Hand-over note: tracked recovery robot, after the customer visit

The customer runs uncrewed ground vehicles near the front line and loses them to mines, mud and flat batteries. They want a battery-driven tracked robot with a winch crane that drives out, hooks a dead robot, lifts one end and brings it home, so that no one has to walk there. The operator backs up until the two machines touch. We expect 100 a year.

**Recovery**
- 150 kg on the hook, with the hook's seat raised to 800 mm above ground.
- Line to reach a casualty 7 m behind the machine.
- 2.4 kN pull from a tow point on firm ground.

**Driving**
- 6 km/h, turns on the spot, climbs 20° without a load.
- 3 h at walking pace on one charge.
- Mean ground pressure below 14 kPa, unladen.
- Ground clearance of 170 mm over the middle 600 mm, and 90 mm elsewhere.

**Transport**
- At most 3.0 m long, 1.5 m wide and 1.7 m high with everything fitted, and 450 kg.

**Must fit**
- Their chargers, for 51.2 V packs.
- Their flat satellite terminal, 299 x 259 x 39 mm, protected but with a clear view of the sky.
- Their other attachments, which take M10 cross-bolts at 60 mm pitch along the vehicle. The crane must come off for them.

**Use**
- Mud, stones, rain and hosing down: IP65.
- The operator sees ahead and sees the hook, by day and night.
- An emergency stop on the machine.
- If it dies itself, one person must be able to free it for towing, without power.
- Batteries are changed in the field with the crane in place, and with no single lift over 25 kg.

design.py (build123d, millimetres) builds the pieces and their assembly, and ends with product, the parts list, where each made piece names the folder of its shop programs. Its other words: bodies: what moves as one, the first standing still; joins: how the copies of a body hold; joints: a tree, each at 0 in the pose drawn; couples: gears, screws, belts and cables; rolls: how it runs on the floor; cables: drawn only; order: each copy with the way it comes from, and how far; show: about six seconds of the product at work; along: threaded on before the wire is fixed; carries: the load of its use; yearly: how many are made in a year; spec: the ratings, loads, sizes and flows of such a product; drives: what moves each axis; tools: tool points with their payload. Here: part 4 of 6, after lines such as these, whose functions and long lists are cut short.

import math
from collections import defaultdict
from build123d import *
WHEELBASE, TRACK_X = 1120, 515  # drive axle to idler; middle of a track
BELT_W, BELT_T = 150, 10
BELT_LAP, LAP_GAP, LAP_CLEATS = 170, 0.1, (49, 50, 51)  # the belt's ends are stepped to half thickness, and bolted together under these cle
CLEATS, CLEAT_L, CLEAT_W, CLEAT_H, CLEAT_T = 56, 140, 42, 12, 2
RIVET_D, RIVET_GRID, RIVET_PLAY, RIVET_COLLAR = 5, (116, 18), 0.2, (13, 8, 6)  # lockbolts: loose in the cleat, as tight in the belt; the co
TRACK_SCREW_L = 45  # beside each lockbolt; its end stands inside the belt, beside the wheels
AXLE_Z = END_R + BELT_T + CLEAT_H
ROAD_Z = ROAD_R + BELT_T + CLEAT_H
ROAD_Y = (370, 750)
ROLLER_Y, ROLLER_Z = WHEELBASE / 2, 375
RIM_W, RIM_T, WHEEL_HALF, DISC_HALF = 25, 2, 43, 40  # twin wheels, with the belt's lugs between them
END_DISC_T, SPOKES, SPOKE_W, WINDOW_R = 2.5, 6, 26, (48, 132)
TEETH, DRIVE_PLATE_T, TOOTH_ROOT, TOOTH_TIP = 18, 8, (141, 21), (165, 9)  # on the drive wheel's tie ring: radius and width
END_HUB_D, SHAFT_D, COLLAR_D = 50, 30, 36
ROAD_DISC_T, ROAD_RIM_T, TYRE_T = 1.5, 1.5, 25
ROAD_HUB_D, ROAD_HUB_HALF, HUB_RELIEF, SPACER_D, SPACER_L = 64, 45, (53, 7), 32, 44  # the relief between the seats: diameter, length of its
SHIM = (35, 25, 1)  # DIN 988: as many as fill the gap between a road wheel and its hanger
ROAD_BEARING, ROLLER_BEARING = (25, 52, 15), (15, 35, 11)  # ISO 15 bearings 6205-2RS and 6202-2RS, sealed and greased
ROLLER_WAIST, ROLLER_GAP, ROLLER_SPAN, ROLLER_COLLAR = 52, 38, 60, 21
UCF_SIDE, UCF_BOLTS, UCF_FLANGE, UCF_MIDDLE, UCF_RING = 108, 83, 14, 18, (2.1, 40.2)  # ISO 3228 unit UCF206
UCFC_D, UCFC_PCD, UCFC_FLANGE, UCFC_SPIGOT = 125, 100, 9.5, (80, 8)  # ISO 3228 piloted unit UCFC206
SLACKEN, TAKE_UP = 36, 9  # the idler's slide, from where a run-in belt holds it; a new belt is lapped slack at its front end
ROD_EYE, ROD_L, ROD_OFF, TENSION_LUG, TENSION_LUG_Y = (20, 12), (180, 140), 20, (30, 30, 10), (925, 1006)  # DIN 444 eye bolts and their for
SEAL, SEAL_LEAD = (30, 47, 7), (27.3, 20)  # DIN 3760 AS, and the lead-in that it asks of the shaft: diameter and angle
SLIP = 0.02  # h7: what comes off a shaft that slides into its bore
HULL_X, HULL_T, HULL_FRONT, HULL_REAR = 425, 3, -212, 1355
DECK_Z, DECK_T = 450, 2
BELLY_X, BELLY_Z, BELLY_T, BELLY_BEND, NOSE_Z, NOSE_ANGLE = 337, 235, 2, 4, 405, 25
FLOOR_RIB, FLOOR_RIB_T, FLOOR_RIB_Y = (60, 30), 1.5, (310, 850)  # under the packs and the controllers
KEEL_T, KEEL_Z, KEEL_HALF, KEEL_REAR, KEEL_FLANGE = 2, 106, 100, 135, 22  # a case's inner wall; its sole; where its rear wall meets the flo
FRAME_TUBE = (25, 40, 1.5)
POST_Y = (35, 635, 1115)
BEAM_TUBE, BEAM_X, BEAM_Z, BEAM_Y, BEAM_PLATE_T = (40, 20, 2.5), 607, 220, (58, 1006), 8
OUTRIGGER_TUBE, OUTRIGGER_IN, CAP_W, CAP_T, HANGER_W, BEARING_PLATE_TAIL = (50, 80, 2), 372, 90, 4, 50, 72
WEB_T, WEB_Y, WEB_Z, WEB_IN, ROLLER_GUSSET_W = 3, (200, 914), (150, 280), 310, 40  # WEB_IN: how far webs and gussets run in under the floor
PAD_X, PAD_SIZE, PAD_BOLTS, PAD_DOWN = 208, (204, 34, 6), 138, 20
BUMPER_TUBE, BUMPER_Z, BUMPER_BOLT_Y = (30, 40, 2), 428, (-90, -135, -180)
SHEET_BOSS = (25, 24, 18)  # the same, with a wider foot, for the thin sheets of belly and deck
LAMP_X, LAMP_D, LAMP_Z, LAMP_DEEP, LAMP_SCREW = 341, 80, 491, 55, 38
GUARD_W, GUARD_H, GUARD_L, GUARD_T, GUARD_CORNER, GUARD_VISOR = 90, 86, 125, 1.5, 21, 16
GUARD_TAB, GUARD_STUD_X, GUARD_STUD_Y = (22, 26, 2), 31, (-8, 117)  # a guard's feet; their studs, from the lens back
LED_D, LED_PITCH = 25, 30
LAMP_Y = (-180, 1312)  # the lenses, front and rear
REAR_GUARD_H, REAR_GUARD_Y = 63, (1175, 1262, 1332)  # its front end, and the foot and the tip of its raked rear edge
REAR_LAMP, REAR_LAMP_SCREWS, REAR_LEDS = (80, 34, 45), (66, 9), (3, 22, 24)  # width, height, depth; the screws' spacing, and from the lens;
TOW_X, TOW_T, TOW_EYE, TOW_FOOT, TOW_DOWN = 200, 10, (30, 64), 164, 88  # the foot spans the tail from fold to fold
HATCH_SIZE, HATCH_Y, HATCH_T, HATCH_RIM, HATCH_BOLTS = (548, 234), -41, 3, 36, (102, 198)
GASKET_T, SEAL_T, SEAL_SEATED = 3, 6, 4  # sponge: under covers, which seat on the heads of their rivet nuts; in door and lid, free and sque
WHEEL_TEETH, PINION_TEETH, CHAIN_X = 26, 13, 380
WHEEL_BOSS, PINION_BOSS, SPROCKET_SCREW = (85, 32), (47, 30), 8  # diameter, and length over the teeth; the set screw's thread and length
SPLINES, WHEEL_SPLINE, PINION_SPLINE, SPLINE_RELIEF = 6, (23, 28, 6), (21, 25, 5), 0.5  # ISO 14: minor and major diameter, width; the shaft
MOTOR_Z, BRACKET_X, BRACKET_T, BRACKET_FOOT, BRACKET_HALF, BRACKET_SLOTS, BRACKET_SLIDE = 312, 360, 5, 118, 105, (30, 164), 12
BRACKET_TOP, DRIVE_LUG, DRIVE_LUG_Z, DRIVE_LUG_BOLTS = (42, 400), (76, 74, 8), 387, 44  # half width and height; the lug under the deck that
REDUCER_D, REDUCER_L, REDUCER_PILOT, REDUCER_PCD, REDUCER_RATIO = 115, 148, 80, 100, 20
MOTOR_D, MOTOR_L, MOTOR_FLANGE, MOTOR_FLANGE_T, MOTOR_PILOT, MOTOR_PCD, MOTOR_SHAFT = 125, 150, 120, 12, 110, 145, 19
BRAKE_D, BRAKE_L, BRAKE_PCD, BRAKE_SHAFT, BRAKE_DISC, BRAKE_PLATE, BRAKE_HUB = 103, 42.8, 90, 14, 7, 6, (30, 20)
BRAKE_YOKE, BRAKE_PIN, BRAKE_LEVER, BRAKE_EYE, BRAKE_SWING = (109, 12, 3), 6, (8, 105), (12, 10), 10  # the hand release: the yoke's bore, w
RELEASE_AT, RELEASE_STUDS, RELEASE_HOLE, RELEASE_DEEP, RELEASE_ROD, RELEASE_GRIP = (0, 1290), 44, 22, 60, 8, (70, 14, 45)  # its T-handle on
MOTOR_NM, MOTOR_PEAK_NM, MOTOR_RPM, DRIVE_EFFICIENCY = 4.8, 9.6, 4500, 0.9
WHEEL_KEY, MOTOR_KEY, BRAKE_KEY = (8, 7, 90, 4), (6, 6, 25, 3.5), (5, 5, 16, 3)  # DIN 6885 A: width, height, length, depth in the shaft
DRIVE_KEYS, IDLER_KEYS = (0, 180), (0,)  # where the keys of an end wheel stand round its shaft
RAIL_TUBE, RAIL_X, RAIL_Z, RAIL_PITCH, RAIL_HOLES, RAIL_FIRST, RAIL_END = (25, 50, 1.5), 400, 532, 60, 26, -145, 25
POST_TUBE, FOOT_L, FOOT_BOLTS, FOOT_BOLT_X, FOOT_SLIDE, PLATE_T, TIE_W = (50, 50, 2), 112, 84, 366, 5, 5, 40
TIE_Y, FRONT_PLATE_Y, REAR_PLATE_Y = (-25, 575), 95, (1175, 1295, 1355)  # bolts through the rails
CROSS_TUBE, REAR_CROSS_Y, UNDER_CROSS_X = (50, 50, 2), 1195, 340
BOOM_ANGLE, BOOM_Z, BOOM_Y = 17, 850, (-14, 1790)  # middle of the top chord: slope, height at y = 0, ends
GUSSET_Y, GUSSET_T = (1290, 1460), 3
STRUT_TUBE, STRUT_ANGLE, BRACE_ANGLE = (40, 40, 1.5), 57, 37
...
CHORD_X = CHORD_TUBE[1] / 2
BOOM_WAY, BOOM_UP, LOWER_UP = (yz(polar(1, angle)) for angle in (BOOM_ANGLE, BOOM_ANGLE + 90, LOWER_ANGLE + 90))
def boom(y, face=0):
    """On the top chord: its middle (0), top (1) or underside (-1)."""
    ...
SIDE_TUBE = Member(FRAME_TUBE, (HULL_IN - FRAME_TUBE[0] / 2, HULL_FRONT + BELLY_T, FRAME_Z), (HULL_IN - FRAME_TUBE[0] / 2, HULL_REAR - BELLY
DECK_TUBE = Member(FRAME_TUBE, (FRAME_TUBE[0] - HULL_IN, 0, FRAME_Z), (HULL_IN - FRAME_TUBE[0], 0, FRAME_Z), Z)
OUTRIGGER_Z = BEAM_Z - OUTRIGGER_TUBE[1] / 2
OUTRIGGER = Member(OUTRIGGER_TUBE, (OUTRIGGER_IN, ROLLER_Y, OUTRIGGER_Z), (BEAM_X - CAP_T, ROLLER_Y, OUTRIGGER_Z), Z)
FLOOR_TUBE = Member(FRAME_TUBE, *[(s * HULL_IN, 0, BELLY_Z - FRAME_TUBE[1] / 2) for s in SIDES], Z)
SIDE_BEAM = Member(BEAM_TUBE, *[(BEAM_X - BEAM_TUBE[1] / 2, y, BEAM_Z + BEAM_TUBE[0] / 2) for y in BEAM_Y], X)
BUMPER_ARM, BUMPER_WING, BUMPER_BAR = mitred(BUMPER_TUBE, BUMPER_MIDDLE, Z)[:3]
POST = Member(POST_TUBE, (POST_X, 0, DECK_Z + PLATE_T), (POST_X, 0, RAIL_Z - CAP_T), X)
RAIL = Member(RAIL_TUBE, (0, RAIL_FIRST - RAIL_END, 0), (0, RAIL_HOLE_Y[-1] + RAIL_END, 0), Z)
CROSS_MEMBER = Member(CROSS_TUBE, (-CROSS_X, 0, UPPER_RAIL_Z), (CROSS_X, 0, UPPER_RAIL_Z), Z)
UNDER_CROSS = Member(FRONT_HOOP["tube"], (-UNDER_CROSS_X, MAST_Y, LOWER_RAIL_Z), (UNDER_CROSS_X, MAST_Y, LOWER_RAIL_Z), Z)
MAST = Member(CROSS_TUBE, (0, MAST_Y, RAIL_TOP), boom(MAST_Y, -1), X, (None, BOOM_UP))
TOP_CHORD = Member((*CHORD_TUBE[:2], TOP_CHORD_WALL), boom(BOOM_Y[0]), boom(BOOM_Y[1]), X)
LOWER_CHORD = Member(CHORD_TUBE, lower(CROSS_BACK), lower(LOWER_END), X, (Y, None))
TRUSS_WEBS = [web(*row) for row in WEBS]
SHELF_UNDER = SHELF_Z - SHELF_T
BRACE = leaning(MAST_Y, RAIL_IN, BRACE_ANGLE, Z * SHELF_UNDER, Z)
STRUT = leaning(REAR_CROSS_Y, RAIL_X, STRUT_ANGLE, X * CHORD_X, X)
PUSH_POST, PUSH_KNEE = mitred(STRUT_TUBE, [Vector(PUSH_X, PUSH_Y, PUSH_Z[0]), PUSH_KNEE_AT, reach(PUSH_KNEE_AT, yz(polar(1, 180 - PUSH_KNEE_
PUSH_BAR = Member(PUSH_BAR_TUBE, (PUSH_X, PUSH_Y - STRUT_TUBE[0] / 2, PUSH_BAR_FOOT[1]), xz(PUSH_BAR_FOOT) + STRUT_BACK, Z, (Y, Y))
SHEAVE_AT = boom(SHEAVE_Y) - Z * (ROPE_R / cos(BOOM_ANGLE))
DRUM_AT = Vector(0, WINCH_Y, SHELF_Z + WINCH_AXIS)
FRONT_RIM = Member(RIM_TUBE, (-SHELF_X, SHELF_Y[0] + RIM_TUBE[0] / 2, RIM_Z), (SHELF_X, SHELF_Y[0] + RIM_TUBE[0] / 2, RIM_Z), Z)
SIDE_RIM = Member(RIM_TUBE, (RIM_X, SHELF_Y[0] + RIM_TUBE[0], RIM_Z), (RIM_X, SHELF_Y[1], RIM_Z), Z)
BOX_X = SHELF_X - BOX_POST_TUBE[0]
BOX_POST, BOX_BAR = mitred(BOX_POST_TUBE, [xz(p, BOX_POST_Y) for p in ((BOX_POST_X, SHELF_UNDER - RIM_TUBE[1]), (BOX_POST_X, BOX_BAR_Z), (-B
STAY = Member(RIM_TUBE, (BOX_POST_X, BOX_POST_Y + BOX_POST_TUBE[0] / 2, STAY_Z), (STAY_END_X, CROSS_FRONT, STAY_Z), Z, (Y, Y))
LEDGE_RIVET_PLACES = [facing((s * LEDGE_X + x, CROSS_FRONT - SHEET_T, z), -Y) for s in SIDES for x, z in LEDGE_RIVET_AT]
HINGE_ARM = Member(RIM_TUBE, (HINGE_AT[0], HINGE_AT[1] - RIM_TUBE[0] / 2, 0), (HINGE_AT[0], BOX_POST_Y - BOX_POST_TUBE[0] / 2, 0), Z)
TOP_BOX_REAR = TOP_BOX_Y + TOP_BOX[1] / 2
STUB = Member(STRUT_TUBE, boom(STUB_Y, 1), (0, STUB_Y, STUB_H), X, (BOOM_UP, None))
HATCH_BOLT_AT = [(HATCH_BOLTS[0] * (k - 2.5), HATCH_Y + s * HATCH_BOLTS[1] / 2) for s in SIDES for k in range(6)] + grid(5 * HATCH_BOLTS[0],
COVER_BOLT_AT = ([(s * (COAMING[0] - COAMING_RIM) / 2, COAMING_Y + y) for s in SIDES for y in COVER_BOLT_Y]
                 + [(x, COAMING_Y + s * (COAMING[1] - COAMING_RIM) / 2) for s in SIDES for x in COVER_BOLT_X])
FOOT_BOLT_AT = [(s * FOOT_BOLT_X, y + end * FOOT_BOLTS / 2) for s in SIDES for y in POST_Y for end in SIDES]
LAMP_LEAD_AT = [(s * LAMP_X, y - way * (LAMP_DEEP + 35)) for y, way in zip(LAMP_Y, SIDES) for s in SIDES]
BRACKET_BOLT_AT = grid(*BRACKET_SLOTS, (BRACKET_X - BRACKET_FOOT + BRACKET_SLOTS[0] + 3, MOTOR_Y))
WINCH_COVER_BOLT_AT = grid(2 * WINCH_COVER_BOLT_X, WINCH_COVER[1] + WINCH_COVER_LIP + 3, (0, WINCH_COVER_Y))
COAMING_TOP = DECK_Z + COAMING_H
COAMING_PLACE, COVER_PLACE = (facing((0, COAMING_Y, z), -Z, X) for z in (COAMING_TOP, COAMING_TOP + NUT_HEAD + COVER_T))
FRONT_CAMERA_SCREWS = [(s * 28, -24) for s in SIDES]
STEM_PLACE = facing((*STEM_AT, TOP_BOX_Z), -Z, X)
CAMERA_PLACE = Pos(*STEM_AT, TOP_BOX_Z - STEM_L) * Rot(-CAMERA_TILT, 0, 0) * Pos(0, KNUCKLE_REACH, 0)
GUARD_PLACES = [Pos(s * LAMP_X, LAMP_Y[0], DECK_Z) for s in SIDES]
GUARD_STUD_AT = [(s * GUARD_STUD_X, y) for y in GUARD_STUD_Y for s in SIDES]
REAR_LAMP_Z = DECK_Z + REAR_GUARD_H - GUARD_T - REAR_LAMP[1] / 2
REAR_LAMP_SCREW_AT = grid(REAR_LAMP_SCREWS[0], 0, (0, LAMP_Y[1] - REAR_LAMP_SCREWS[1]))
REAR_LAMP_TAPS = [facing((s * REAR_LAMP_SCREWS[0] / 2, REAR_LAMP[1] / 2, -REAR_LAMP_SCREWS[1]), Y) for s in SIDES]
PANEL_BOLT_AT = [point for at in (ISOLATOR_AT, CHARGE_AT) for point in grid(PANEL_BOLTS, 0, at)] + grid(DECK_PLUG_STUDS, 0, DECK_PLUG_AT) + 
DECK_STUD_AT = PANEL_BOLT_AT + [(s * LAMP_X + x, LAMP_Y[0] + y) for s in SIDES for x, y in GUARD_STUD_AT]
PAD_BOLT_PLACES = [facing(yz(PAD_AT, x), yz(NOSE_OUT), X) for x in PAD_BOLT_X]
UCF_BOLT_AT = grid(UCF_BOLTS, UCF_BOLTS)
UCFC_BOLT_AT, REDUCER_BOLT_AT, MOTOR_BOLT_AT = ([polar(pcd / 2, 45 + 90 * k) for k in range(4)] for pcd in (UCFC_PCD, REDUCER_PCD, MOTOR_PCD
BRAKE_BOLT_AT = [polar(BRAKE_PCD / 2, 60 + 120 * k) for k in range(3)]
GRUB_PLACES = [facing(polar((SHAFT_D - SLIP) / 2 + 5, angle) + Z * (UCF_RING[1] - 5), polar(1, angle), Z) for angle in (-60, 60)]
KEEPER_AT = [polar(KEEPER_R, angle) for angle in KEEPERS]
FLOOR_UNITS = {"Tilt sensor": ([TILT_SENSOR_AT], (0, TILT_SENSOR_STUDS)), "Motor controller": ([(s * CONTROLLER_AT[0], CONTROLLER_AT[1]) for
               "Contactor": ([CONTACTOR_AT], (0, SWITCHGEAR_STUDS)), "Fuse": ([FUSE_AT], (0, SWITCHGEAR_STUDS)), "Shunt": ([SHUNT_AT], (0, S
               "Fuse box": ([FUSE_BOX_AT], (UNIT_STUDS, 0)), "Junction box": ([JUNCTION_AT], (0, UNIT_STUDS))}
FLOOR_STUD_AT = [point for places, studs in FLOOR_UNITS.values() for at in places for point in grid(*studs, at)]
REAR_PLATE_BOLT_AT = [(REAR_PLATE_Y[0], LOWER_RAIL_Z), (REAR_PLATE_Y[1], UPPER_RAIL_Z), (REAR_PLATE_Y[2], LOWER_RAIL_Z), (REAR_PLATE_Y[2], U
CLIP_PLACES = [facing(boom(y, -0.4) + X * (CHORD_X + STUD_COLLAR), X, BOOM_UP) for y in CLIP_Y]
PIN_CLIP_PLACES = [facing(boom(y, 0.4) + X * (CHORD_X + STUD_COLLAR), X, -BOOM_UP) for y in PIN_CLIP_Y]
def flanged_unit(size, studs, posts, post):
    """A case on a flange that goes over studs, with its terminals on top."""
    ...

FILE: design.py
def make_deck_socket():
    long, wide, high, _ = DECK_PLUG
    with BuildPart() as socket:
        with BuildSketch():
            RectangleRounded(DECK_PLUG_STUDS + 3 * STUD_D, wide + 3, 4)
            with GridLocations(DECK_PLUG_STUDS, 0, 2, 1):
                Circle(STUD_HOLE / 2, mode=Mode.SUBTRACT)
        extrude(amount=UNIT_FLANGE)
        with BuildSketch():
            RectangleRounded(long, wide, 5)
        extrude(amount=high)
        with BuildSketch():
            RectangleRounded(*[size - 1 for size in DECK_PLUG_HOLE], 3)
        extrude(amount=-DECK_PLUG_DEEP)
    return socket.part


def make_deck_plug():
    """The hood on the crane's four cables, which leave toward -y."""
    (long, wide, _, high), (gland, gland_l, gland_z) = DECK_PLUG, DECK_PLUG_GLAND
    with BuildPart() as plug:
        with BuildSketch():
            RectangleRounded(long, wide, 5)
        extrude(amount=high)
        fillet(plug.edges().group_by(Axis.Z)[-1], 4)
        with Locations(*[facing((x, -wide / 2, gland_z), -Y) for x in DECK_PLUG_LEADS]):
            Cylinder(gland / 2, gland_l, align=STANDING)
    return plug.part


def make_tilt_sensor():
    return flanged_unit(TILT_SENSOR, (0, TILT_SENSOR_STUDS), [(0, 0)], SMALL_POST)


def make_controller():
    return flanged_unit(CONTROLLER, CONTROLLER_STUDS, CONTROLLER_POSTS, POWER_POST)


def make_contactor():
    return flanged_unit(CONTACTOR, (0, SWITCHGEAR_STUDS), CONTACTOR_POSTS, POWER_POST)


def make_fuse():
    return flanged_unit(FUSE, (0, SWITCHGEAR_STUDS), FUSE_POSTS, POWER_POST)


def make_fuse_box():
    return flanged_unit(FUSE_BOX, (UNIT_STUDS, 0), FUSE_BOX_POSTS, SMALL_POST)


def make_converter():
    return flanged_unit(CONVERTER, (UNIT_STUDS, 0), CONVERTER_POSTS, SMALL_POST)


def make_reverser():
    return flanged_unit(REVERSER, (UNIT_STUDS, 0), REVERSER_POSTS, SMALL_POST)


def make_router():
    return flanged_unit(ROUTER, (UNIT_STUDS, 0), ROUTER_POSTS, SMALL_POST)


def make_junction_box():
    return flanged_unit(JUNCTION, (0, UNIT_STUDS), grid(*JUNCTION_POSTS), SMALL_POST)


def panel_unit(top):
    """Dropped through the deck and held by its flange, which has a gasket of its own; two terminals point down."""
    with BuildPart() as unit:
        with BuildSketch():
            RectangleRounded(PANEL_BOLTS + 18, PANEL_HOLE + 14, 8)
            with GridLocations(PANEL_BOLTS, 0, 2, 1):
                Circle(STUD_HOLE / 2, mode=Mode.SUBTRACT)
        extrude(amount=UNIT_FLANGE)
        Cylinder(PANEL_HOLE / 2 - 0.5, PANEL_DEEP, align=HANGING)
        Cylinder(PANEL_HOLE / 2 - 2, top, align=STANDING)
        with Locations(*[(x, 0, -PANEL_DEEP) for x in PANEL_POSTS]):
            Cylinder(POWER_POST[0] / 2, POWER_POST[1], align=HANGING)
    return unit.part


def make_isolator():
    return panel_unit(14)


def make_isolator_knob():
    with BuildPart() as knob:
        with BuildSketch(Plane.XY.offset(14)):
            Circle(PANEL_HOLE / 2 - 4)
        extrude(amount=6)
        with BuildSketch(Plane.XY.offset(20)):
            SlotOverall(PANEL_HOLE, 12, rotation=90)
        extrude(amount=18)
    return knob.part


def make_charge_socket():
    return panel_unit(26)


def make_lamp():
    """The lens lies in z = 0 and looks along +z."""
    r = LAMP_D / 2
    with BuildPart() as lamp:
        add(turned((0, -LAMP_DEEP), (r - 12, -LAMP_DEEP), (r - 3, 12 - LAMP_DEEP), (r - 3, -12), (r, -12), (r, -1.5), (r - 1.5, 0), (r - 4, 0), (r - 5, -3), (0, -3)))
        with Locations((0, 0, -LAMP_SCREW)):
            Cylinder(7, GUARD_W - 2 * GUARD_T, rotation=(0, 90, 0))
        with Locations(*[facing((s * GUARD_W / 2, 0, -LAMP_SCREW), X * s) for s in SIDES]):
            Cylinder(3, 16, align=HANGING, mode=Mode.SUBTRACT)
        add(make_lamp_optic(), mode=Mode.SUBTRACT)
        with GridLocations(LED_PITCH, LED_PITCH, 2, 2):
            Cylinder(LED_D / 2, 20, mode=Mode.SUBTRACT)
        with Locations((0, 0, -3)):  # the screw of its mask
            Cylinder(2.5, 1.5, align=STANDING)
    return lamp.part


def make_lamp_optic():
    with BuildPart() as optic:
        with Locations((0, 0, -12)):
            Cylinder(LAMP_D / 2 - 8, 2, align=STANDING)
            with GridLocations(LED_PITCH, LED_PITCH, 2, 2):
                add(turned((0, 0), (LED_D / 2, 0), (LED_D / 2, 10), (LED_D / 2 - 1.5, 10), (4, 4), (3, 7), (0, 8)))
    return optic.part


def make_rear_lamp():
    """The lens lies in z = 0 and looks along +z; it hangs by two tapped holes in its top."""
    wide, high, deep = REAR_LAMP
    with BuildPart() as lamp:
        with BuildSketch():
            RectangleRounded(wide, high, 3)
        extrude(amount=-deep)
        add(make_rear_lamp_optic(), mode=Mode.SUBTRACT)
        with Locations(*REAR_LAMP_TAPS):
            Cylinder(3, 14, align=HANGING, mode=Mode.SUBTRACT)
    return lamp.part


def make_rear_lamp_optic():
    count, d, pitch = REAR_LEDS
    with BuildPart() as optic:
        with BuildSketch():
            Rectangle((count - 1) * pitch, 4)
            with GridLocations(pitch, 0, count, 1):
                Circle(d / 2)
        extrude(amount=-4)
    return optic.part


def make_front_camera():
    side, deep = FRONT_CAMERA
    with BuildPart() as camera:
        with BuildSketch():
            RectangleRounded(side, side, 16)
        extrude(amount=deep)
        fillet(camera.edges().group_by(Axis.Z)[-1], 3)
        with BuildSketch(Plane.XY.offset(deep)):
            RectangleRounded(side - 16, side - 16, 10)
        extrude(amount=-4, mode=Mode.SUBTRACT)
        with Locations(*FRONT_CAMERA_SCREWS):
            Cylinder(3, 14, align=STANDING, mode=Mode.SUBTRACT)
    return camera.part


def make_front_camera_glass():
    with BuildPart() as glass:
        with BuildSketch(Plane.XY.offset(FRONT_CAMERA[1] - 4)):
            with Locations((0, 9)):
                RectangleRounded(54, 42, 7)
        extrude(amount=2)
    return glass.part


def make_front_camera_lights():
    with BuildPart() as lights:
        with BuildSketch(Plane.XY.offset(FRONT_CAMERA[1] - 4)):
            with Locations((0, -25)):
                Rectangle(42, 2)
                with GridLocations(14, 0, 4, 1):
                    Circle(5.5)
        extrude(amount=2)
    return lights.part


def make_hook_camera():
    """Its back lies on y = 0, and it looks along +y from under a sunshield. The wide-angle lens sees from the boom's head down to the hook on the ground."""
    (wide, long, high), (wall, over), (flap_w, flap_l, flap_t) = CAMERA_SIZE, CAMERA_SHIELD, CAMERA_FLAP
    with BuildPart() as camera:
        with BuildSketch(Plane.XZ):
            RectangleRounded(wide, high, 16)
        extrude(amount=-long)
        fillet(camera.edges().group_by(Axis.Y)[0], 15)
        with BuildSketch(Plane.XZ.offset(-long)):
            RectangleRounded(wide - 2 * wall, high - 2 * wall, 16 - wall)
        extrude(amount=over, mode=Mode.SUBTRACT)
        with Locations(Y * (long - over)):
            Sphere(CAMERA_DOME)
        with BuildSketch(Plane.XY.offset(wall - high / 2)):
            with Locations((0, CAMERA_FLAP_Y)):
                RectangleRounded(flap_w, flap_l, 4)
        extrude(amount=-wall - flap_t)
        with Locations(*[(x, y, -high / 2 - flap_t) for x, y in grid(flap_w - 14, 0, (0, CAMERA_FLAP_Y))]):
            Cylinder(3, 1.5, align=HANGING)
        with Locations(yz(CAMERA_SCREW_AT)):
            Cylinder(3.5, wide + 4, rotation=(0, 90, 0))
    return camera.part


def make_camera_stem():
    """The camera's ceiling mount: base, stem and a knuckle that one screw locks. z = 0 is the top box's floor, whose hole its gasket shuts; the lead runs inside."""
    (base, base_h), r = STEM_BASE, STEM_D / 2
    with BuildPart() as stem:
        add(turned((0, 0), (base / 2, 0), (base / 2, base_h - 6), (base / 2 - 6, base_h), (r + 4, base_h), (r, base_h + 4), (r, STEM_L), (0, STEM_L)))
        with Locations((0, 0, STEM_L)):
            Sphere(KNUCKLE_D / 2)
        with Locations(STEM_PLACE.inverse() * CAMERA_PLACE * facing((0, 0, 0), -Y)):
            Cylinder(r - 3, KNUCKLE_REACH, align=STANDING)
        with Locations(facing((0, 0, STEM_L / 2), -X)):
            Cylinder(4, r + 4, align=STANDING)
        with Locations(*[(x, y, base_h) for x, y in grid(STEM_STUDS, 0)]):
            CounterBoreHole(STUD_HOLE / 2, 9, base_h - UNIT_FLANGE)
    return stem.part


def make_terminal():
    span = REAR_HOOP["y"] - FRONT_HOOP["y"]
    with BuildPart() as terminal:
        with BuildSketch():
            RectangleRounded(*TERMINAL[:2], 12)
        extrude(amount=TERMINAL[2])
        fillet(terminal.edges().group_by(Axis.Z)[-1], 4)
        with BuildSketch():
            with GridLocations(0, span, 1, 2):
                SlotCenterToCenter(2 * TERMINAL_SCREW_X, 20)
            with GridLocations(2 * TERMINAL_SCREW_X, span, 2, 2):
                Circle(2.3, mode=Mode.SUBTRACT)
        extrude(amount=4)
    return terminal.part


def make_aerial():
    return turned((0, -14), (4, -14), (4, 0), (8, 0), (8, 14), (3, 24), (1, 30), (1, AERIAL_L), (0, AERIAL_L))


def make_stop_body():
    return turned((0, -13), (11, -13), (11, 0), (14.75, 0), (14.75, 11), (9.15, 11), (9.15, 5), (0, 5))


def make_stop_head():
    with BuildPart() as head:
        add(turned((0, 10.2), (9, 10.2), (9, 20), (20, 20), (20, 39), (0, 39)))
        fillet(head.edges().group_by(Axis.Z)[-1], 9)
    return head.part


def make_stop_contacts():
    with BuildPart() as contacts:
        with Locations((0, 0, -13)):
            Box(29.5, 29.5, 6, align=HANGING)
            Box(20, 38, 34, align=HANGING)
    return contacts.part


# ================================================================ where each copy stands, what holds it and the order of assembly
AT, BODIES, JOINS, BENCHES = defaultdict(list), defaultdict(list, hull=[]), [], [[]]
HOME = [Location()]
SIDE_NAME = {-1: "right", 1: "left"}


def put(name, places, body="hull"):
    first = len(AT[name])
    AT[name] += places
    copies = [f"{name}-{k + 1}" for k in range(first, len(AT[name]))]
    BODIES[body] += copies
    return copies


def join(copies, others, kind):
    """In order, and shared out evenly where one list is longer."""
    n = max(len(copies), len(others))
    JOINS.extend([copies[k * len(copies) // n], others[k * len(others) // n], kind] for k in range(n))


def numbers(v, digits=4):
    return [round(c, digits) + 0.0 for c in v]


def step(copies, way, travel=60):
    """way: a direction, a list of moves from the place outward, or a word for what is wound on."""
    how = {"in_place": way} if isinstance(way, str) else {"path": [numbers(move) for move in way]} if isinstance(way, list) else {"from": numbers(way), "travel": travel}
    BENCHES[-1].append({"put": copies, **how})


def fit(name, places, way, travel=60, body="hull", **joins):
    """Puts copies in, those that come from one direction in one step; way may be a function of the place."""
    copies, ways = put(name, places, body), defaultdict(list)
    for copy, place in zip(copies, places):
        own = way(place) if callable(way) else way
        ways[str([numbers(v) for v in own] if isinstance(own, list) else own if isinstance(own, str) else numbers(own))].append((copy, own))
    for batch in ways.values():
        step([copy for copy, _ in batch], batch[0][1], travel)
    for kind, groups in joins.items():
        for others in groups:
            join(copies, others, kind)
    return copies


def aside():
    BENCHES.append([])


def bring(group, way, travel=60):
    steps = BENCHES.pop()
    BENCHES[-1].append({"group": group, "steps": steps})
    step([f"@{group}"], way, travel)


def own_z(place):
    return Plane(place).z_dir


def own_x(place):
    return Plane(place).x_dir


def under(place):
    return -own_z(place)


def out(place):
    return X * math.copysign(1, place.position.X)


def inside(place):
    return -out(place)


def behind(places, grip):
    """The far face of a grip, looking back."""
    return [place * Pos(0, 0, -grip) * Rot(180, 0, 0) for place in places]


def on(places, points, z=0):
    return [place * Pos(*tuple(p)[:2], z) for place in places for p in points]


def level(points, z):
    return [Pos(x, y, z) for x, y in points]


def sides(inner, t, y=0, z=0):
    return [upright(s, inner, t, y, z) for s in SIDES]


def backed_out(travel, *then):
    """The way of a screw or nut: along its axis, and then on by these moves."""
    return lambda place: [own_z(place) * travel, *then]


def bolts(d, length, places, nut_at=None, bolt_way=None, nut_way=None, body="hull", sealed=False):
    """Nuts lock by their serrations; bolts and axles without a nut are set with a locking and sealing compound."""
    if sealed:
        fit("Bonded seal", places, bolt_way or own_z, 10)
        places, nut_at = on(places, [(0, 0)], BONDED_SEAL[2]), nut_at + BONDED_SEAL[2]
    copies = fit(f"Bolt M{d}x{length}", places, bolt_way or own_z, length + 2, body)
    if nut_at:
        fit(f"Nut M{d}", behind(places, nut_at), nut_way or own_z, length - nut_at + 2)
    return copies


def plugs(section, places, tubes):
    fit(f"Plug {section[0]}x{section[1]}", places, own_z, PLUG_DEEP + 4, press=[tubes])


def tube_end(member, place, far=True):
    return place * facing(X * (member.length * far), X * (1 if far else -1), Y)


def glands(places, panel, d=GLAND_D, nut_way=own_z):
    fit(f"Gland M{d}", places, own_z, 14)
    fit(f"Gland nut M{d}", behind(places, panel), nut_way, 14)


def grommets(hole, panel, places, sheet):
    fit(f"Grommet {hole}x{panel:g}", places, own_z, 10, snap=[sheet])


def breather(place, panel, way, nut_way):
    fit("Breather", [place], way, 14)
    fit(f"Gland nut M{SMALL_GLAND}", behind([place], panel), nut_way, 14)


def plugged(d, places, panel, nut_way=own_z):
    fit(f"Socket M{d}", places, own_z, 14)
    fit(f"Gland nut M{d}", behind(places, panel), nut_way, 10)
    fit(f"Lead plug M{d}", places, own_z, 12)


def clinch_studs(places, sheet, t):
    """They stand at these places, and are pressed in from the far face of a sheet of thickness t."""
    fit("Stud", on(places, [(0, 0)], -t), under, STUD_L + 5, press=[sheet])


def studded(name, places, studs, way, travel=60):
    fit(name, places, way, travel)
    fit(f"Nut M{STUD_D}", on(places, grid(*studs), UNIT_FLANGE), own_z, STUD_L)


def from_keel(s, y):
    """Out of a chain case, over the floor and up through the battery opening."""
    return Z * 140, X * -s * 220, Y * (BATTERY_AT[1] - y), Z * 400


def from_top_box(place):
    """Off the top box's floor, and up between the hoops."""
    return [Z * 20, Y * (TOP_BOX_Y - place.position.Y), Z * 250]


# ---- The hull, welded (MAG)
belly = fit("Belly", HOME, Z)
clinch_studs(level(FLOOR_STUD_AT, FLOOR_Z), belly, BELLY_T)
BATTERY_PLACES = level([(s * BATTERY_AT[0], BATTERY_AT[1]) for s in SIDES], FLOOR_Z)
fit("Chock", [pack * Pos(a * (BATTERY[0] / 2 + CHOCK_PLAY), b * (BATTERY[1] / 2 + CHOCK_PLAY)) * Rot(0, 0, heading(Vector(-a, -b)) - 45) for pack in BATTERY_PLACES for a, b in grid(2, 2)], Z, weld=[belly])
ROD_FOOT = Pos(0, BATTERY_AT[1], FLOOR_Z + SHEET_BOSS[1])
fit("Sheet boss", [ROD_FOOT], Z, weld=[belly])
fit("Sheet boss", on(PAD_BOLT_PLACES, [(0, 0)], -BELLY_T), under, weld=[belly])
keel_walls = fit("Keel wall", sides(BELLY_X, KEEL_T), out, 100, weld=[belly])
cheek_strips = fit("Cheek strip", sides(BELLY_X + KEEL_T, KEEL_W), out, 100, weld=[keel_walls, belly])
floor_ribs = fit("Floor rib", [Pos(0, y, BELLY_Z) for y in FLOOR_RIB_Y], -Z, weld=[belly])
floor_tubes = fit("Floor tube", [Pos(0, ROLLER_Y + end * (OUTRIGGER_TUBE[0] + FRAME_TUBE[0]) / 2, 0) * FLOOR_TUBE.place for end in SIDES], -Z, weld=[belly])
web_tubes = fit("Floor tube", [Pos(0, y + (WEB_T + FRAME_TUBE[0]) / 2, 0) * FLOOR_TUBE.place for y in WEB_Y], -Z, weld=[belly])
hull_sides, seal_housings = [], []
for s, side in SIDE_NAME.items():  # each goes to the mill with its seal housing welded in
    aside()
    hull_sides += fit("Hull side", [upright(s, HULL_IN, HULL_T)], X * s)
    seal_housings += fit("Seal housing", [outward(s, SEAL_HOUSING_X, 0, AXLE_Z)], X * s, weld=[hull_sides[-1:]])
    bring(f"{side} hull side", X * s, 200)
for frame in (belly, cheek_strips, *[[copy] for copy in floor_ribs + floor_tubes + web_tubes]):
    join(hull_sides, frame, "weld")
outriggers = fit("Outrigger", both(OUTRIGGER.place), -Z, 100, weld=[hull_sides, floor_tubes[:1], floor_tubes[1:]])
axle_bosses = fit("Axle boss", [outward(s, BOSS_X, y, ROAD_Z) for s in SIDES for y in ROAD_Y], out, weld=[hull_sides])
fit("Boss gusset", [facing(Y * y, Y * -s, X * s) for s in SIDES for y in ROAD_Y], lambda place: -own_x(place), weld=[axle_bosses, hull_sides, belly])
webs = fit("Beam web", [facing(Y * y, Y * -s, X * s) for s in SIDES for y in WEB_Y], own_x, 200, weld=[hull_sides, belly, web_tubes * len(SIDES)])
roller_bosses = fit("Roller boss", [outward(s, ROLLER_BOSS_X, ROLLER_Y, ROLLER_Z) for s in SIDES], out, weld=[hull_sides])
fit("Roller gusset", [facing(Y * ROLLER_Y, Y * -s, X * s) for s in SIDES], Y, weld=[hull_sides, outriggers, roller_bosses])
side_tubes = fit("Side tube", both(SIDE_TUBE.place), Z, weld=[hull_sides, belly])
BUMPER_BOLT_PLACES = [outward(s, HULL_X, y, BUMPER_Z) for s in SIDES for y in BUMPER_BOLT_Y]
fit("Blind boss", BUMPER_BOLT_PLACES, own_z, weld=[side_tubes, hull_sides])
deck_tubes = fit("Deck tube", [Pos(0, y, 0) * DECK_TUBE.place for y in POST_Y], Z, weld=[side_tubes[:1], side_tubes[1:]])
aside()
deck = fit("Deck", [Pos(0, 0, HULL_TOP)], Z)
clinch_studs(level(DECK_STUD_AT, DECK_Z), deck, DECK_T)
fit("Rear guard", level(grid(2 * LAMP_X, 0), DECK_Z), Z, 80, weld=[deck])
foot_bosses = dict(zip(FOOT_BOLT_AT, fit("Sheet boss", level(FOOT_BOLT_AT, HULL_TOP), -Z, weld=[deck])))
fit("Drive lug", sides(BRACKET_X, DRIVE_LUG[2], MOTOR_Y, DRIVE_LUG_Z), -Z, weld=[deck, [foot_bosses[s * FOOT_BOLT_X, POST_Y[0] + FOOT_BOLTS / 2] for s in SIDES]])
coaming = fit("Coaming", [COAMING_PLACE], Z, 100, weld=[deck])
bring("deck", Z)
for frame in (belly, hull_sides, deck_tubes):
    join(deck, frame, "weld")
TOW_AT, TAIL_OUT = tail(NOSE_TOP + NOSE_DOWN * TOW_DOWN), Vector(0, -NOSE_OUT.X, NOSE_OUT.Y)
fit("Tow eye", [facing(yz(TOW_AT, s * TOW_X), X, TAIL_OUT.cross(X)) for s in SIDES], TAIL_OUT, weld=[belly])
caps = fit("Outrigger cap", sides(BEAM_X - CAP_T, CAP_T, ROLLER_Y, OUTRIGGER_Z), out, weld=[outriggers])
beams = fit("Side beam", both(SIDE_BEAM.place), out, weld=[outriggers, caps, webs])
fit("Hanger", [upright(s, BEAM_IN, BEAM_PLATE_T, y, ROAD_Z) for s in SIDES for y in ROAD_Y], out, weld=[beams])
fit("Front bearing plate", sides(BEAM_IN, BEAM_PLATE_T), out, weld=[beams])
rear_plates = fit("Rear bearing plate", sides(BEAM_IN, BEAM_PLATE_T), out, weld=[beams])
TENSION_X = (HULL_X + ROD_OFF, BEAM_IN - ROD_OFF)
tension_lugs = [fit("Tension lug", [facing((s * x, y + TENSION_LUG[2] / 2, ROD_Z), Y, X * (s * way)) for s in SIDES], -Z, 100, weld=[base])
                for x, y, way, base in zip(TENSION_X, TENSION_LUG_Y, (1, -1), (hull_sides, rear_plates))]
fit("Deck rivet nut", level(HATCH_BOLT_AT, DECK_Z), Z, 30, stake=[deck])  # after painting
fit("Coaming rivet nut", level(COVER_BOLT_AT, COAMING_TOP), Z, 30, stake=[coaming])
plugs(OUTRIGGER_TUBE, [tube_end(OUTRIGGER, place, False) for place in both(OUTRIGGER.place)], outriggers)


# ---- Running gear and track drives, one side after the other
def bearing_unit(kind, place, body, on_body):
    step(put(f"{kind} housing", [place], on_body) + put(f"{kind} outer ring", [place], on_body) + put(f"{kind} inner ring", [place], body), own_z(place), 50)


def end_wheel(s, y, body, shaft, on_body="hull"):
    driven = on_body == "hull"
    middle, spokes = outward(s, TRACK_X, y, AXLE_Z, KEY_TURN), outward(s, TRACK_X, y, AXLE_Z, TOOTH_TURN)
    inner, outer = (outward(s, x, y, AXLE_Z) for x in (HULL_X, BEAM_X))
    aside()
    halves = [spokes, spokes * Rot(180, 0, 0)]
    ring = fit("Tie ring", on([spokes], [(0, 0)], END_DISC_T - DISC_HALF), under, 100, body)
    toothed = fit("Drive plate", on([spokes], [(0, 0)], -DRIVE_PLATE_T / 2), under, body=body, weld=[ring]) if driven else []
    guides = fit("Guide ring", on(halves, [(0, 0)], WHEEL_HALF - RIM_W), own_z, body=body, weld=[ring])
    discs = fit("Spoked disc", on(halves, [(0, 0)], DISC_HALF - END_DISC_T), own_z, body=body, weld=[ring])
    fit("End hub", [middle], X * s, 110, body, weld=[discs])
    rims = fit("End rim", on(halves, [(0, 0)], WHEEL_HALF - RIM_W), own_z, body=body, weld=[discs, guides])
    bring(body, -Z, 400)
    aside()
    fit(shaft, [middle], X * s, body=body)
    fit("Key 8x7x90", [middle * Rot(0, 0, turn) * Pos(SHAFT_D / 2 - WHEEL_KEY[3], 0, 0) for turn in (DRIVE_KEYS if driven else IDLER_KEYS)], own_x, 20, body)
    bring(f"{body} shaft", X * s, 280)
    if not driven:
        fit("Guide bush", on([outer], UCF_BOLT_AT, -BEAM_PLATE_T), own_z, body=on_body)
    bearing_unit("Unit", outer, body, on_body)
    bolts(10, 35, on([outer], UCF_BOLT_AT, UCF_FLANGE), UCF_FLANGE + BEAM_PLATE_T if driven else None, body=on_body)
    fit("Set screw M6x5", [unit * grub for unit in (inner, outer) for grub in GRUB_PLACES], own_z, 10, body)
    return (toothed or rims)[0]


def ball_bearing(name, size, place, way, body, seat):
    outer = put(f"{name} outer ring", [place * Pos(0, 0, -size[2] / 2)], body)
    step(outer + put(f"{name} inner ring", [place * Pos(0, 0, -size[2] / 2)]), way, 100)
    join(outer, seat, "press")

def road_wheel(s, y, body):
    middle = outward(s, TRACK_X, y, ROAD_Z)
    halves, span = [middle, middle * Rot(180, 0, 0)], (SPACER_L + ROAD_BEARING[2]) / 2
    aside()
    hub = fit("Road hub", [middle], X * s, body=body)
    discs = [copy for name, half in zip(("Road disc", "Inner road disc"), halves) for copy in fit(name, on([half], [(0, 0)], DISC_HALF - ROAD_DISC_T), own_z, body=body, weld=[hub])]
    rim = fit("Road rim", on([middle], [(0, 0)], -WHEEL_HALF), own_z, 100, body, weld=[discs])
    tyres = fit("Tyre", on(halves, [(0, 0)], WHEEL_HALF - RIM_W), own_z, body=body, glue=[rim])
    ball_bearing("Road bearing", ROAD_BEARING, middle * Pos(0, 0, -span), X * s, body, hub)
    fit("Road spacer", [middle * Pos(0, 0, -SPACER_L / 2)], X * s, 100)
    ball_bearing("Road bearing", ROAD_BEARING, middle * Pos(0, 0, span), X * s, body, hub)
    fit("Circlip", [middle * Pos(0, 0, span + ROAD_BEARING[2] / 2)], X * s, body=body, snap=[hub])
    fit("Road spacer", on(halves, [(0, 0)], span + ROAD_BEARING[2] / 2), own_z)
    bring(body, -Z, 400)
    for k in range(SHIMS):
        fit("Shim", [inward(s, BEAM_IN - k * SHIM[2], y, ROAD_Z)], -Z)
    fit("Road axle", [outward(s, BEAM_X, y, ROAD_Z)], X * s, 230)
    return tyres[0]


def top_roller(s, body):
    middle, span = outward(s, TRACK_X, ROLLER_Y, ROLLER_Z), (ROLLER_SPAN + ROLLER_BEARING[2]) / 2
    aside()
    roller = fit("Top roller", [middle], X * s, body=body)
    ball_bearing("Roller bearing", ROLLER_BEARING, middle * Pos(0, 0, -span), X * -s, body, roller)
    fit("Roller spacer", [middle * Pos(0, 0, -ROLLER_SPAN / 2)], X * s, 100)
    ball_bearing("Roller bearing", ROLLER_BEARING, middle * Pos(0, 0, span), X * s, body, roller)
    bring(body, X * s, 150)
    fit("Roller axle", [middle * Pos(0, 0, TRACK_X - ROLLER_BOSS_X)], X * s, 140)
    return roller[0]


def splined_sprocket(name, place, boss, crest_d, body, way, screw_travel):
    wheel = fit(name, [place], way, body=body)
    fit("Set screw M8x8", [place * facing((crest_d / 2 + SPROCKET_SCREW, 0, boss[1] / 2), X)], own_z, screw_travel, body)
    return wheel[0]


def drive_unit(s, output, rotor, release):
    reducer, motor, brake = outward(s, REDUCER_X, MOTOR_Y, MOTOR_Z, 0), outward(s, MOTOR_X, MOTOR_Y, MOTOR_Z, 0), inward(s, BRAKE_X, MOTOR_Y, MOTOR_Z, 0)
    aside()
    fit("Drive bracket", [facing((s * BRACKET_X, MOTOR_Y, FLOOR_Z), Z, X * s)], Z)
    gears = put("Reducer input", [reducer], rotor) + put("Reducer output", [outward(s, REDUCER_X, MOTOR_Y, MOTOR_Z, PINION_TURN)], output)
    step(put("Reducer case", [reducer]) + gears, X * -s, 160)
    bolts(10, 20, on([reducer], REDUCER_BOLT_AT, BRACKET_T))
    pinion = splined_sprocket("Pinion", outward(s, CHAIN_X, MOTOR_Y, MOTOR_Z, PINION_TURN), PINION_BOSS, PINION_SPLINE[1] - 2 * SLIP, output, [X * s * 45], 32)
    aside()
    machine = put("Motor case", [motor]) + put("Motor rotor", [motor], rotor)
    step(machine, X * s)
    fit("Key 6x6x25", [motor * Pos(MOTOR_SHAFT / 2 - MOTOR_KEY[3], 0, 22)], own_x, 20, rotor)
    fit("Key 5x5x16", [brake * Pos(BRAKE_SHAFT / 2 - BRAKE_KEY[3], 0, BRAKE_HUB[1] / 2)], own_x, 20, rotor)
    lever = put("Brake lever", [brake * Pos(0, 0, BRAKE_PIN_Z)], release)
    step(put("Brake body", [brake]) + put("Brake plate", [brake]) + put("Brake rotor", [brake], rotor) + lever, X * -s)
    fit("Cap screw M5x50", on([brake], BRAKE_BOLT_AT, BRAKE_L), own_z)
    bring(rotor, X * -s, 100)
    fit("Cap screw M8x25", behind(on([motor], MOTOR_BOLT_AT), MOTOR_FLANGE_T), own_z, 30)
    bring(f"{SIDE_NAME[s]} drive", [Z * 15, Y * 230, X * -s * 130, Z * 300])
    bolts(8, 12, [inward(s, REDUCER_X, y, z) for y, z in grid(DRIVE_LUG_BOLTS, 0, (MOTOR_Y, DRIVE_LUG_Z))], bolt_way=backed_out(90, Y * 200, Z * 300))
    bolts(10, 20, behind(level([(s * x, y) for x, y in BRACKET_BOLT_AT], BELLY_Z), 0), BELLY_T + BRACKET_T, sealed=True,
          nut_way=lambda place: [Z * 20, Y * math.copysign(50, place.position.Y - MOTOR_Y), X * -s * 120, Z * 300])
    return machine, gears, pinion


def drain_plugs(s):
    drains = behind([upright(s, BELLY_X + KEEL_T, KEEL_W) * facing(at, Y) for at in DRAIN_AT], 0)
    fit("Bonded seal", drains, -Z)
    fit("Drain plug", on(drains, [(0, 0)], BONDED_SEAL[2]), -Z)


def track_screws(stations, points):
    fit("Track screw", on(stations, points, BELT_T + CLEAT_T), own_z, TRACK_SCREW_L + 2)
    fit("Track nut", behind(on(stations, points), 0), own_z, TRACK_SCREW_L - BELT_T)


def track(s):
    """Riveted up open at the bench and laid round the wheels. With the idler forward its ends lap without a pull, and three more cleats bolt them together."""
    stations = [Pos(s * TRACK_X, 0, 0) * place for place in CLEAT_PLACES]
    riveted, bolted = [place for k, place in enumerate(stations) if k not in LAP_CLEATS], [stations[k] for k in LAP_CLEATS]
    aside()
    belt = fit("Belt", [Pos(s * TRACK_X, 0, 0)], X * s)
    fit("Cleat", on(riveted, [(0, 0)], BELT_T), X * s, BELT_W)
    fit("Lockbolt", on(riveted, LOCKBOLT_AT, BELT_T + CLEAT_T), own_z, 25, stake=[belt])
    track_screws(riveted, TRACK_SCREW_AT)
    bring(f"{SIDE_NAME[s]} track", "wound")
    fit("Cleat", on(bolted, [(0, 0)], BELT_T), own_z)
    track_screws(bolted, grid(*RIVET_GRID))
    return belt[0]


JOINTS, COUPLES, DRIVES, WHEELS = [], [], [], {}


def joint(name, kind, at, axis, on_body="hull", **more):
    JOINTS.append({"name": name, "type": kind, "on": on_body, "moves": name, "at": numbers(at), "axis": numbers(axis), **more})
    return name


def spindle(name, x, y, z, on_body="hull"):
    return joint(name, "hinge", (x, y, z), X, on_body)


def tensioner(s, name, idler):
    """The nuts of two eye bolts push the idler's bearing units back along their slots; the units' own nuts and bolts then clamp them."""
    studs = [outward(s, HULL_IN, y, z) for y, z in grid(UCF_BOLTS, UCF_BOLTS, (WHEELBASE, AXLE_Z))]  # the first, low in front, takes an eye bolt
    aside()
    plate = fit("Inner slide", [inward(s, HULL_IN, WHEELBASE, AXLE_Z)], X * s, body=name)
    for length, places in zip(SLIDE_STUDS, (studs[1:], studs[:1])):
        fit(f"Weld stud M10x{length}", places, own_z, body=name, weld=[plate])
    bring(f"{name} slide", [X * -s * 60, Z * -200])
    bearing_unit("Unit", outward(s, HULL_X, WHEELBASE, AXLE_Z), idler, name)
    slide = fit("Outer slide", [inward(s, BEAM_IN, WHEELBASE, AXLE_Z)], -Z, 200, name)
    eyes, backed_off = [outward(s, TENSION_X[0], WHEELBASE - UCF_BOLTS / 2, ROD_Z, 180), inward(s, TENSION_X[1], WHEELBASE, ROD_Z, 180)], {}
    for which, eye, length, y, lugs in zip(("inner", "outer"), eyes, ROD_L, TENSION_LUG_Y, tension_lugs):
        body, seat, turns = f"{name} {which} nut", Vector(eye.position.X, y + TENSION_LUG[2], ROD_Z), 360 * SLACKEN / THREAD[10][0]
        aside()
        fit(f"Eye bolt M10x{length}", [eye], own_z, body=name)
        nut = fit("Nut M10", [facing(seat, Y)], -Y, 60, body)
        if which == "outer":
            fit("Washer M10", behind([eye], ROD_EYE[1] / 2), own_z, body=name)
        bring(body, [own_z(eye) * 30, Z * -300])
        backed_off[joint(body, "screw", seat, Y, name, pitch=THREAD[10][0], range=[0, turns], holds_by=[nut[0], lugs[s > 0]])] = turns
    fit("Nut M10", on(studs[1:], [(0, 0)], HULL_T + UCF_FLANGE) + on(eyes[:1], [(0, 0)], ROD_EYE[1] / 2), own_z, 20, name)
    fit("Eye screw", on(eyes[1:], [(0, 0)], ROD_EYE[1] / 2), own_z, 30, name)
    return joint(name, "slide", (s * TRACK_X, WHEELBASE, AXLE_Z), Y, range=[-SLACKEN, TAKE_UP], after=backed_off, holds_by=[slide[0], rear_plates[s > 0]])


for s, side in SIDE_NAME.items():
    drive = spindle(f"{side} track", s * TRACK_X, 0, AXLE_Z)
    output, rotor = spindle(f"{side} pinion", s * CHAIN_X, MOTOR_Y, MOTOR_Z), spindle(f"{side} motor", s * MOTOR_X, MOTOR_Y, MOTOR_Z)
    fit("Shaft seal", [outward(s, SEAL_X, 0, AXLE_Z)], X * s, press=[[seal_housings[s > 0]]])  # its sprung lip faces the water
    piloted = outward(s, HULL_X, 0, AXLE_Z)
    bearing_unit("Piloted", piloted, drive, "hull")
    bolts(10, 20, on([piloted], UCFC_BOLT_AT, UCFC_SPIGOT[1] + UCFC_FLANGE), bolt_way=backed_out(60, Y * -300))
    drive_plate = end_wheel(s, 0, drive, "Drive shaft")
    slide = tensioner(s, f"{side} tensioner", f"{side} idler")
    idler = spindle(f"{side} idler", s * TRACK_X, WHEELBASE, AXLE_Z, slide)
    WHEELS[side] = {idler: end_wheel(s, WHEELBASE, idler, "Idler shaft", slide)}
    for y, which in zip(ROAD_Y, ("front", "rear")):
        WHEELS[side][f"{side} {which} road wheel"] = road_wheel(s, y, spindle(f"{side} {which} road wheel", s * TRACK_X, y, ROAD_Z))
    WHEELS[side][f"{side} roller"] = top_roller(s, spindle(f"{side} roller", s * TRACK_X, ROLLER_Y, ROLLER_Z))
    chain_wheel = splined_sprocket("Chain wheel", outward(s, CHAIN_X, 0, AXLE_Z, KEY_TURN), WHEEL_BOSS, SEAL_LEAD[0], drive, [X * -s * (WHEEL_BOSS[1] + 2), *from_keel(s, 0)], 100)
    WHEELS[side] = drive, drive_plate, chain_wheel, WHEELS[side]

for s, side in SIDE_NAME.items():
    drive, drive_plate, chain_wheel, free_wheels = WHEELS[side]
    release = joint(f"{side} brake lever", "hinge", (s * (BRAKE_X - BRAKE_PIN_Z), MOTOR_Y, MOTOR_Z), Z * s, range=[0, BRAKE_SWING])
    machine, gears, pinion = drive_unit(s, f"{side} pinion", f"{side} motor", release)
    chain = fit("Chain", [facing((s * CHAIN_X, 0, AXLE_Z), X, Y)], "wound")  # laid round both sprockets and closed by a connecting link, which isn't drawn
    drain_plugs(s)
    belt = track(s)
    COUPLES += [{"follows": f"{side} pinion", "drive": drive, "between": [pinion, chain_wheel], "belt": chain[0]},
                {"follows": f"{side} motor", "drive": f"{side} pinion", "ratio": REDUCER_RATIO, "between": gears, "unit": True},
                {"follows": release, "drive": "brake release", "ratio": round(BRAKE_SWING / RELEASE_PULL, 4), "cable": True},
                *[{"follows": wheel, "drive": drive, "between": [copy, drive_plate], "belt": belt} for wheel, copy in free_wheels.items()]]
    DRIVES.append({"joint": drive, "by": machine, "rated": round(MOTOR_NM * DRIVE_RATIO * DRIVE_EFFICIENCY), "peak": round(MOTOR_PEAK_NM * DRIVE_RATIO * DRIVE_EFFICIENCY),
                   "speed": round(6 * MOTOR_RPM / DRIVE_RATIO), "brake": True})

# ---- Electrics in the hull, lamps, covers and bumper
for name, (points, studs) in FLOOR_UNITS.items():
    studded(name, level(points, FLOOR_Z), studs, Z, 300)
fit("Clamp rod", [ROD_FOOT * Pos(0, 0, CLAMP_ROD - 14)], Z)
fit("Clamp post", [ROD_FOOT], Z, CLAMP_ROD)
isolator = put("Isolator", level([ISOLATOR_AT], DECK_Z)) + put("Isolator knob", level([ISOLATOR_AT], DECK_Z), "isolator")
step(isolator, Z)
joint("isolator", "hinge", (*ISOLATOR_AT, DECK_Z), Z, range=[0, 90], holds_by=isolator)
hand_release = put("Release body", level([RELEASE_AT], DECK_Z)) + put("Release handle", level([RELEASE_AT], DECK_Z), "brake release")
step(hand_release, Z, RELEASE_DEEP + 10)
joint("brake release", "slide", (*RELEASE_AT, DECK_Z), Z, range=[0, RELEASE_PULL], holds_by=hand_release)
fit("Charge socket", level([CHARGE_AT], DECK_Z), Z)
fit("Deck socket", level([DECK_PLUG_AT], DECK_Z), Z)
fit(f"Nut M{STUD_D}", level(PANEL_BOLT_AT, DECK_Z + UNIT_FLANGE), Z, STUD_L)
glands(level(LAMP_LEAD_AT, DECK_Z), DECK_T, SMALL_GLAND, lambda place: [Z * -60, inside(place) * 150, Y * (70 if place.position.Y < 0 else -400), Z * 300])
breather(Pos(BREATHER_X, DECK_PLUG_AT[1], DECK_Z), DECK_T, Z, [Z * -20, Y * 120, Z * 300])
aside()
hatch = fit("Hatch", [Pos(0, 0, DECK_Z + NUT_HEAD)], Z)
fit("Hatch gasket", [Pos(0, 0, DECK_Z + NUT_HEAD - GASKET_T)], -Z, glue=[hatch])
bring("hatch", Z)
bolts(8, 20, level(HATCH_BOLT_AT, DECK_Z + NUT_HEAD + HATCH_T))
for (s, side), place in zip(SIDE_NAME.items(), GUARD_PLACES):
    aside()
    guard = fit("Lamp guard", [place], Z)
    fit("Guard tab", [place * facing((wall * GUARD_STUD_X, at, GUARD_TAB[2] / 2), Z * (-wall * end), X * wall) for at, end in zip(GUARD_STUD_Y, SIDES) for wall in SIDES], -Z, weld=[guard])
    bring(f"{side} lamp guard", Z)
    fit(f"Nut M{STUD_D}", on([place], GUARD_STUD_AT, GUARD_TAB[2]), Z, STUD_L)
    lamp = [facing((s * LAMP_X, LAMP_Y[0], LAMP_Z), -Y, X)]
    step(put("Lamp", lamp) + put("Lamp optic", lamp), -Y, 80)
    bolts(6, 12, [facing((s * LAMP_X + wall * GUARD_W / 2, LAMP_Y[0] + LAMP_SCREW, LAMP_Z), X * wall) for wall in SIDES])
    lamp = [facing((s * LAMP_X, LAMP_Y[1], REAR_LAMP_Z), Y, -X)]
    step(put("Rear lamp", lamp) + put("Rear lamp optic", lamp), Y, 80)
    bolts(6, 12, on([Pos(s * LAMP_X, 0, DECK_Z)], REAR_LAMP_SCREW_AT, REAR_GUARD_H))
fit("Nose pad", [facing(yz(PAD_AT, s * PAD_X), yz(NOSE_OUT), X) for s in SIDES], own_z)
bolts(10, 20, on(PAD_BOLT_PLACES, [(0, 0)], PAD_SIZE[2]))
aside()
bar = fit("Bumper bar", [BUMPER_BAR.place], Z)
wings = fit("Bumper wing", both(BUMPER_WING.place), Z, weld=[bar])
arms = fit("Bumper arm", both(BUMPER_ARM.place), Z, weld=[wings])
fit("Bumper sleeve", BUMPER_BOLT_PLACES, own_z, weld=[arms])
plugs(BUMPER_TUBE, [tube_end(BUMPER_ARM, place, False) for place in both(BUMPER_ARM.place)], arms)
bring("bumper", -Y, 200)
bolts(10, 45, on(BUMPER_BOLT_PLACES, [(0, 0)], BUMPER_TUBE[0]))

# ---- Posts and rails
for s in SIDES:
    for y in POST_Y:
        aside()
        foot = fit("Post foot", [facing((s * POST_X, y, DECK_Z + PLATE_T / 2), Z, X * s)], Z)
        post = fit("Post", [Pos((s - 1) * POST_X, y, 0) * POST.place], Z, weld=[foot])
        cap = fit("Post cap", [Pos(s * POST_X, y, RAIL_Z - CAP_T)], Z, weld=[post])
        fit("Post tab", [upright(s, CROSS_X, PLATE_T, y, LOWER_RAIL_Z)], Z, weld=[cap])
        bring(f"{SIDE_NAME[s]} post at {y}", Z, 100)
bolts(10, 20, level(FOOT_BOLT_AT, DECK_Z + PLATE_T))
for which, z in (("lower", LOWER_RAIL_Z), ("upper", UPPER_RAIL_Z)):
    for s, side in SIDE_NAME.items():
        aside()
        place = Pos(s * (RAIL_X + RAIL_IN) / 2, 0, z) * RAIL.place
        rail = fit("Rail", [place], Z)
        fit("Rail sleeve", [outward(s, RAIL_IN, y, z) for y in RAIL_HOLE_Y], own_z, 30, weld=[rail])
        plugs(RAIL_TUBE, [tube_end(RAIL, place, far) for far in (False, True)], rail)
        bring(f"{which} {side} rail", Z)
bolts(10, 45, [outward(s, RAIL_X, y, LOWER_RAIL_Z) for s in SIDES for y in POST_Y], RAIL_X - CROSS_X)
fit("Tie strip", sides(CROSS_X, PLATE_T, TIE_Y[1], RAIL_MID), inside)
fit("Tie strip", sides(RAIL_X, PLATE_T, TIE_Y[1], RAIL_MID), out)
bolts(10, 50, [outward(s, RAIL_X + PLATE_T, TIE_Y[1], z) for s in SIDES for z in (LOWER_RAIL_Z, UPPER_RAIL_Z)], RAIL_X + PLATE_T - CROSS_X)

# ---- The crane, welded (MAG), lowered between the rails
aside()
front_cross, rear_cross = ([copy] for copy in fit("Cross member", [Pos(0, y, 0) * CROSS_MEMBER.place for y in (MAST_Y, REAR_CROSS_Y)], Z))
fit("Front end plate", sides(CROSS_X, PLATE_T), out, weld=[front_cross])
rear_ends = fit("Rear end plate", sides(CROSS_X, PLATE_T), out, weld=[rear_cross])
under_cross = fit("Under cross", [UNDER_CROSS.place], -Z, weld=[front_cross])
mast = fit("Mast", [MAST.place], Z, weld=[front_cross])
lower_chord = fit("Lower chord", [LOWER_CHORD.place], Y, weld=[front_cross, under_cross])
top_chord = fit("Top chord", [TOP_CHORD.place], Z, weld=[mast])
fit("Hawse", [facing(boom(BOOM_Y[0]), -BOOM_WAY, X)], -BOOM_WAY, weld=[top_chord])
for letter, member in zip("abcde", TRUSS_WEBS):
    fit(f"Web {letter}", [member.place], X, weld=[lower_chord, top_chord])
fit("Gusset", sides(CHORD_X, GUSSET_T), out, weld=[lower_chord, top_chord])
struts = fit("Strut", both(STRUT.place), -Y, weld=[lower_chord, top_chord, rear_cross, rear_ends])
knees = fit("Push knee", both(PUSH_KNEE.place), Y, weld=[struts])
push_posts = fit("Push post", both(PUSH_POST.place), Y, weld=[knees])
fit("Push bar", both(PUSH_BAR.place), Z, 100, weld=[push_posts, struts])
stub = fit("Stub", [STUB.place], Z, weld=[top_chord])
fit("Stub sleeve", [facing((0, TOP_BOX_REAR, STUB_BOLT_Z), Y)], Y, weld=[stub])
fit("Weld stud M{}x{}".format(*CLIP_STUD), on(CLIP_PLACES + PIN_CLIP_PLACES, [(0, 0)], -STUD_COLLAR), X, weld=[top_chord])
fit("Head plate", sides(CHORD_X, HEAD_PLATE_T, SHEAVE_AT.Y, SHEAVE_AT.Z), out, weld=[top_chord])
fit("Aerial tab", [Pos(yz(AERIAL_AT, -CHORD_X - AERIAL_TAB[2]))], -X, weld=[lower_chord])
braces = fit("Brace", both(BRACE.place), Y, weld=[front_cross])
shelf = fit("Shelf", [Pos(0, 0, SHELF_UNDER)], -Y, 100, weld=[mast, braces])
clinch_studs(level(WINCH_COVER_BOLT_AT, SHELF_Z), shelf, SHELF_T)
front_rim = fit("Front rim", [FRONT_RIM.place], -Y, weld=[shelf])
side_rims = fit("Side rim", both(SIDE_RIM.place), out, weld=[shelf, front_rim])
box_posts = fit("Box post", both(BOX_POST.place), out, weld=[side_rims])

fit("Box bar", [BOX_BAR.place], -Z, weld=[box_posts])
stays = fit("Stay", both(STAY.place), out, weld=[box_posts, front_cross])
fit("Post sleeve", [outward(s, BOX_X, BOX_POST_Y, z) for s in SIDES for z in BOX_BOLT_Z], own_z, 30, weld=[box_posts])
fit("Stay sleeve", [outward(s, BOX_X, STAY_BOLT_Y, STAY_Z) for s in SIDES], own_z, STAY_SLEEVE_L + 5, weld=[stays])
fit("Hinge arm", [Pos(0, 0, z) * HINGE_ARM.place for z in HINGE_Z], -Y, weld=[box_posts[:1]])
plugs(STRUT_TUBE, [tube_end(PUSH_POST, place, False) for place in both(PUSH_POST.place)], push_posts)
plugs(STRUT_TUBE, [tube_end(STUB, STUB.place)], stub)
fit("Ledge", [Pos(s * LEDGE_X, CROSS_FRONT, 0) for s in SIDES], -Y, 30)  # after painting
fit("Dome rivet", LEDGE_RIVET_PLACES, own_z, 20)
bring("crane", Z, 300)
fit("Tie strip", sides(RAIL_X, PLATE_T, TIE_Y[0], RAIL_MID), out)
bolts(10, 50, [outward(s, RAIL_X + PLATE_T, TIE_Y[0], z) for s in SIDES for z in (LOWER_RAIL_Z, UPPER_RAIL_Z)], RAIL_X + PLATE_T - CROSS_X)
bolts(10, 45, [outward(s, RAIL_X, y, z) for s in SIDES for y, z in [(FRONT_PLATE_Y, UPPER_RAIL_Z), *REAR_PLATE_BOLT_AT]], RAIL_X - CROSS_X, nut_way=backed_out(70, Y * 250))

# ---- Boom head, winch and hook
SHEAVE_PLACE = facing(SHEAVE_AT, X, Y)
HEAD_X = CHORD_X + HEAD_PLATE_T
sheave = fit("Sheave", [SHEAVE_PLACE], -Z, 150, spindle("sheave", *SHEAVE_AT))
fit("Sheave washer", on([SHEAVE_PLACE, SHEAVE_PLACE * Rot(180, 0, 0)], [(0, 0)], SHEAVE_FLANK + SHEAVE_SIDE_PLAY), -Z, 150)
PIN_PLACE = SHEAVE_PLACE * Pos(0, 0, HEAD_X + PIN_SLOT_PLAY / 2)  # in the middle of its end play
fit("Load pin", [PIN_PLACE], own_z, 100)
fit("Pin keeper", [SHEAVE_PLACE * Pos(0, 0, -HEAD_X - PIN_KEEPER_T)], Y)
bolts(6, 8, behind(on([SHEAVE_PLACE], PIN_KEEPER_SCREWS), HEAD_X + PIN_KEEPER_T))
for point in KEEPER_AT:
    fit("Rope keeper", on([SHEAVE_PLACE], [point], -CHORD_X), yz(point).normalized())
    bolts(6, 70, behind(on([SHEAVE_PLACE], [point]), HEAD_X), 2 * HEAD_X)
winch = put("Winch frame", [Pos(DRUM_AT)]) + put("Winch drum", [facing(DRUM_AT, X)], spindle("winch", *DRUM_AT))
step(winch, Z, 150)
